We need a replacement heating element for the small diffusion furnaces that labs and wafer lines run. It's the U-shaped electric kind: it hangs through the roof with both terminals up, and the hot part radiates onto the process tube. The chamber runs at up to 1600 °C, mostly in air, sometimes in oxygen or nitrogen. At that temperature each element has to give at least 500 W from its hot part, and at least 70% of its power should arise there, not up in the roof. Several run in series, new ones next to old ones, on a low-voltage supply that limits the current to 150 A.

The furnace is fixed, so fit what's there. The holder, roof brick and contact clips take round 12 mm terminals at 40 mm centres. At the tips that's 12 mm within 0.15 and 40 mm within 0.5. Each clip covers the top 45 mm. The brick has 15 mm holes, and the tips must stand 75 mm above it, with the holder in between. Roofs are 100 to 125 mm thick, and nothing may hang lower than 190 mm below the hot face. The clips and braids mustn't go over 300 °C. People fit these by hand, so tell me what breaks them.

We'd sell about 5,000 a year as a mid-priced spare: it has to last, but it isn't jewellery. We're an ordinary technical ceramics firm, with grinding, coating, kilns, casting, pressing, extrusion, machining and joining, plus the usual outside suppliers for powders, metal parts, wire and packing.

# The design

**What 500 W at 1600 °C asks of the rod**

The hot part must be hotter than the chamber. With the rod at 1700 °C (1973 K), the chamber at 1873 K and an emissivity of about 0.7, each square centimetre gives 0.7 × 5.67e-12 × (1973⁴ − 1873⁴), or about 11.3 W. I rate it at 11.4 W, well within the doubt in the emissivity. So 500 W needs at least 44 cm² of rod, running in air at 1700 °C.

That settles the material. Silicon carbide serves to about 1600 °C, which leaves nothing for the step from rod to chamber. Bare molybdenum burns away in air. Molybdenum disilicide (MoSi2) works to 1800 °C in air, because its surface oxidises to a silica glass that seals it and heals when chipped. Its resistivity is 0.3 Ω·mm²/m cold and 3.7 at 1700 °C, so it is a high-current, low-voltage element. It is also brittle, and that shapes the rest of the design.

The mechanical load in service is small. The loop and necks below the tapers weigh about 0.43 N and hang on two 6 mm sections, which is under 0.01 MPa. Handling is the real load case.

**A thin loop between thick terminals**

The holder wants 12 mm terminals, so the simplest element would be one 12 mm rod bent into a U. With all the depth the chamber allows, its hot part would be about 391 mm long and have 12.8 mΩ. It would need 198 A for 500 W, and the supply stops at 150 A.

A 6 mm rod all the way to the tips would suit the supply but heat the roof. At a mean 2 Ω·mm²/m its two upper lengths would have about 32 mΩ against the loop's 34 mΩ, so barely half the power would arise in the loop. It would also need sleeves to fit the holder.

The element is therefore stepped: a 6 mm loop between two 12 mm terminals. Twice the diameter gives four times the section, which keeps the upper ends cooler.

**Why the loop is 6 mm**

The loop reaches 120 mm from the welds to the outside of the bend. Each leg is 97 mm straight, and the bend has a 20 mm centre-line radius, half the 40 mm pitch. That makes 2 × 97 + π × 20 = 257 mm of rod with 48.4 cm² of surface, which gives 552 W at 11.4 W/cm². Its hot resistance is 3.7e-3 × 257 / 28.3 = 33.6 mΩ, so the current is √(552 / 0.0336) = 128 A.

The neighbouring sizes fail even with another 20 mm of depth. A 4 mm rod has only 37.5 cm² and gives 428 W. A 9 mm rod has 17.1 mΩ and needs 171 A for 500 W.

**Getting through the roof**

Each terminal is 225 mm long. In the thickest roof, 75 mm stands above the brick and 125 mm lies in it, which leaves 25 mm below the hot face. The neck and taper take the lowest 20 mm, and the rounded shoulder a little more. The thin section, where heat concentrates, therefore stays about 4 mm clear of the lining. In a 100 mm roof the weld hangs 50 mm below the hot face and the bend 170 mm.

Above the brick, the clip takes 45 mm and leaves 30 mm for the holder. A 12 mm terminal in a 15 mm hole has 1.5 mm of play all round, which is packed with fibre against rising gas.

**The neck and the weld**

Welding a 6 mm leg straight onto a 12 mm face would heat the two sides unequally and leave a sharp step in a brittle material. So the terminal is necked to the loop's own 6 mm for its last 10 mm. From there a hollow arc of about 18 mm radius, tangent to the neck, opens to 12 mm at 20 mm from the weld. A 2 mm radius rounds the shoulder.

The butt weld raises a slight swell, 6.3 mm across at the seam and fading out over 2 mm each way. It stays, since it adds section.

**A contact through a glass skin**

The silica that protects the rod also insulates it, so a clip on the bare terminal would not conduct reliably. The top 45 mm is ground to 11.7 mm and sprayed with 0.15 mm of aluminium, which brings it back to 12 mm for the clip. At 128 A the band carries 128 / (π × 12 × 45) = 0.08 A/mm². A 0.3 mm chamfer breaks the tip's edge.

**Making the rods**

At 5,000 elements a year, both pieces are made in batches from the same MoSi2 and binder.

- **Loop:** pressed isostatically as a plain hairpin and fired. This suits one round section lying in one plane. Only the two weld faces are ground, level with each other within 0.05 mm.
- **Terminal:** extruded as round rod, necked by turning before firing while it is still soft, then fired. Only the weld face, contact seat and tip are ground, because diamond grinding is the slow step.

The 0.02 mm silica skin grows from the rod at the end of firing, so no glaze is applied. No bought part goes into the element. Powder, binder and aluminium for spraying come from suppliers; the holder, brick, braids and clips belong to the furnace.

**Order of assembly**

1. Clamp the loop in a jig.
2. Bring the first terminal in along its leg and butt weld it at about 1600 °C, where MoSi2 is plastic.
3. Weld the second terminal the same way. The jig holds both shanks parallel until they are cold.
4. Burn in by current in air, so that the skin grows over the seams.
5. Mask and blast the tips, then spray the aluminium. This follows the burn-in so that the coat never sees the welding or burn-in heat.
6. Gauge the tips and measure the cold resistance.

**Check against the brief**

- **At least 500 W from the hot part:** 552 W by calculation, with the whole loop at 1700 °C and an emissivity of about 0.7; to be tested.
- **At most 150 A:** met in work, at 128 A. Cold, the element has only about 4.2 mΩ and would draw some 1,300 A at its working 5.6 V, so it depends on the supply's limit at every start.
- **At least 70% of the power in the hot part:** to be tested. With an estimated 10 mΩ in the terminals, the total is 715 W and the loop's share 77%.
- **Holder, brick and clips:** met in the nominal sizes. Tip spacing of 40 ±0.5 mm and band diameter of 12 ±0.15 mm are gauged on every element.
- **Tips 75 mm above the brick, roofs of 100 to 125 mm:** met, with about 4 mm to spare at the shoulder in the thickest roof.
- **At most 190 mm below the hot face:** met, 170 mm in the thinnest roof plus about 3 mm of growth when hot.
- **Clips and braids below 300 °C:** to be tested; the estimate is 150 to 260 °C.
- **Air, oxygen and nitrogen:** met in air, where the limit is 1800 °C. In nitrogen the limit is 1700 °C, so full power there has no margin. Even 500 W takes about 1690 °C by the radiation sum above, so the rod's temperature in nitrogen has to be measured before release for that gas. Oxygen service is to be tested.
- **New next to old in series:** each element must read 3.7 to 4.6 mΩ cold, which rejects a wrong rod diameter or a nearly open weld, but not every poor weld. A proof load to find the rest is still to be worked out. Drift with age is to be tested.
- **Has to last:** to be tested.
- **Mid-priced:** not costed.

**What breaks it**

Squeezing the tips together does. The lever from tip to bend is 342 mm, so 28 N gives 28 × 342 / 21.2 = 452 MPa, before the extra stress on the inside of the curve. The rod's cold strength is 450 MPa. Holding the element level by its tips is harmless, at about 1.3 MPa. It should be lifted by both terminals at once, shipped with a spacer between them and connected with slack braids.

There are three other limits. A broken element is replaced, not mended. Long stays with the loop between 400 and 700 °C are to be avoided, because the skin cannot close there. Fluorine compounds and alkalis destroy the glass. These last two stay open: the buyer must tell us whether the furnaces idle in that range, and whether such compounds reach the chamber.

design.py (build123d, millimetres) builds the pieces and their assembly, and ends with product, the parts list, where each made piece names the folder of its shop programs. Its other words: bodies: what moves as one, the first standing still; joins: how the copies of a body hold; order: each copy with the way it comes from, and how far; show: about six seconds of the product at work; stands: false if it is held, hung or bolted down; mounted: what a wall, door or bench holds; part_of: the larger machine; yearly: how many are made in a year; spec: the ratings, loads, sizes and flows of such a product; tolerances: datums, sizes and fits that matter, by piece.

FILE: design.py
"""Two-shank MoSi2 furnace element, size 6/12: a hairpin loop butt welded to two terminals."""
from build123d import *


# The rod is MoSi2: ratings, mass, cold ends and welds hold for it alone
TRUE_MATERIAL = "MoSi2 cermet, high-purity 1800 C grade"
MATERIAL = "ceramic SiC"
FINISH = "#55575a glaze"    # the rod's own silica skin; nothing is applied
SKIN = 0.02

ROD_D = 6
TERMINAL_D = 12
SPACING = 40
SPACING_TOL = 0.5       # at the tips, held by the welding jig
HEATING_L = 120         # outside of the bend to the welds
TERMINAL_L = 225        # weld to tip
BEND_R = SPACING / 2
LEG_L = HEATING_L - BEND_R - ROD_D / 2

WELD_D = 6.3            # the upset that the butt welder raises on the plain rods
SWELL_L = 2             # to each side of the seam
NECK_L = 10             # weld to the start of the hollow taper
TAPER_L = 20            # weld to the shoulder
SHOULDER_R = 2

CONTACT_L = 45          # aluminised band for a size 6/12 strap and clip
CONTACT_COAT = 0.15     # sprayed aluminium, which brings the band back to 12 mm
CONTACT_TOL = 0.15      # on the diameter over the aluminium
CONTACT_Z = TERMINAL_L - CONTACT_L
SEAT_D = TERMINAL_D - 2 * CONTACT_COAT      # ground bare under the aluminium
TIP_CHAMFER = 0.3

AXIS_Z = TERMINAL_D / 2
ON_FACE = (Align.CENTER, Align.CENTER, Align.MIN)


def hairpin():
    """The plain bent rod in the XY plane, its ends on y = 0."""
    with BuildPart() as rod:
        with BuildLine():
            leg = Line((-BEND_R, 0), (-BEND_R, -LEG_L))
            bend = JernArc(leg @ 1, leg % 1, BEND_R, 180)
            Line(bend @ 1, (BEND_R, 0))
        with BuildSketch(Plane.XZ):
            with Locations((-BEND_R, 0)):
                Circle(ROD_D / 2)
        sweep()
    return rod.part


def make_heating_loop():
    """The hairpin as welded."""
    with BuildPart() as loop:
        add(hairpin())
        with Locations(Plane.XZ), GridLocations(SPACING, 0, 2, 1):
            Cone(WELD_D / 2, ROD_D / 2, SWELL_L, align=ON_FACE)
    return loop.part


def necked_rod():
    """The plain terminal rod along Z, the end of its neck on z = 0."""
    with BuildPart() as rod:
        with BuildSketch(Plane.XZ) as outline:
            with BuildLine():
                neck = Polyline((0, TERMINAL_L), (0, 0), (ROD_D / 2, 0), (ROD_D / 2, NECK_L))
                taper = TangentArc(neck @ 1, (TERMINAL_D / 2, TAPER_L), tangent=(0, 1))
                Polyline(taper @ 1, (TERMINAL_D / 2, TERMINAL_L), neck @ 0)
            make_face()
            fillet(outline.vertices().sort_by_distance(taper @ 1)[0], SHOULDER_R)
        revolve(axis=Axis.Z)
    return rod.part


def make_terminal():
    """The cold end as welded, with the seat for its aluminium."""
    with BuildPart() as terminal:
        add(necked_rod())
        Cone(WELD_D / 2, ROD_D / 2, SWELL_L, align=ON_FACE)
        with BuildSketch(Plane.XY.offset(CONTACT_Z)):
            Circle(TERMINAL_D)
            Circle(SEAT_D / 2, mode=Mode.SUBTRACT)
        extrude(amount=CONTACT_L, mode=Mode.SUBTRACT)
        chamfer(terminal.edges().sort_by(Axis.Z)[-1], TIP_CHAMFER)
    return terminal.part


if __name__ == "__main__":
    heating_loop, terminal = make_heating_loop(), make_terminal()
    assembly = Compound(children=[
        Location((0, 0, AXIS_Z)) * heating_loop,  # Heating loop-1
        Location((-SPACING / 2, 0, AXIS_Z), (-90, 0, 0)) * terminal,  # Terminal-1
        Location((SPACING / 2, 0, AXIS_Z), (-90, 0, 0)) * terminal,  # Terminal-2
    ])

product = {
    "name": "U-shaped MoSi2 heating element",
    "yearly": 5000,
    "part_of": "diffusion furnace",
    "pieces": {
        "Heating loop": {"folder": "heating_loop", "material": MATERIAL, "finish": FINISH},
        "Terminal": {"folder": "terminal", "material": MATERIAL, "finish": FINISH},
    },
    "bodies": {"element": ["Heating loop-1", "Terminal-1", "Terminal-2"]},
    # Resistance butt welds at about 1600 C, where MoSi2 is plastic; the jig holds both shanks parallel until they are cold
    # A burn-in by current in air then grows the skin over the seams, before the tips are aluminised
    "joins": [["Terminal-1", "Heating loop-1", "weld"], ["Terminal-2", "Heating loop-1", "weld"]],
    "order": [
        {"put": ["Heating loop-1"]},
        {"put": ["Terminal-1"], "from": [0, 1, 0], "travel": 30},
        {"put": ["Terminal-2"], "from": [0, 1, 0], "travel": 30},
    ],
    # In use it hangs loop downward from the furnace's holder; straps, clips and cut-out are the furnace's
    "stands": False,
    "mounted": ["Terminal-1", "Terminal-2"],
    "show": [{"light": False, "seconds": 1}, {"light": True, "seconds": 4}, {"light": False, "seconds": 1}],
    "tolerances": {
        # The second leg lies at its spacing from the first, and ends level with it
        "Heating loop": {
            "general": "ISO 2768-c",
            "datums": [[-BEND_R, 0, 0], [-BEND_R, -LEG_L / 2, ROD_D / 2]],
            "features": [{"at": [BEND_R, -LEG_L / 2, ROD_D / 2], "position": 2 * SPACING_TOL},
                         {"at": [BEND_R, 0, 0], "place": 0.05}],
        },
        # The contact seat sets the clip's grip, and stands square to the weld face
        "Terminal": {
            "general": "ISO 2768-m",
            "datums": [[0, 0, 0], [TERMINAL_D / 2, 0, TERMINAL_L / 2]],
            "features": [{"at": [SEAT_D / 2, 0, CONTACT_Z + CONTACT_L / 2], "size": "h10", "position": SPACING_TOL},
                         {"at": [0, 0, TERMINAL_L], "place": 0.2}],
        },
    },
    # 128 A puts 11.4 W/cm2, 550 W, on the loop at 1700 C; MoSi2 has 3.7 ohm mm2/m there, 0.3 cold, and 5.6 g/cm3
    "spec": {
        "material": TRUE_MATERIAL,
        "size": [SPACING + TERMINAL_D, HEATING_L + TERMINAL_L, TERMINAL_D],
        "grams": 310,
        "volts": 5.6,
        "watts": 715,
        "hot": {"Heating loop-1": 1700},
        "range_c": [20, 1800],
        "celsius": [20, 1800],
        # Of the terminals, only the ends below the roof see furnace gas
        "wetted": ["Heating loop-1", "Terminal-1", "Terminal-2"],
        "meets": ["air", "O2", "N2"],
        "accept": {
            "cold_milliohms": [3.7, 4.6],
            "tip_spacing": [SPACING - SPACING_TOL, SPACING + SPACING_TOL],
            "contact_d": [TERMINAL_D - CONTACT_TOL, TERMINAL_D + CONTACT_TOL],
        },
        "mates": [
            [copy, name, [x, y, AXIS_Z], [0, 1, 0]]
            for copy, x in (("Terminal-1", -SPACING / 2), ("Terminal-2", SPACING / 2))
            for name, y in (("contact strap 6/12", TERMINAL_L),
                            (f"double holder 6/12, pitch {SPACING}", CONTACT_Z),
                            (f"passage brick 6/12, pitch {SPACING}", TERMINAL_L / 2))
        ],
    },
}
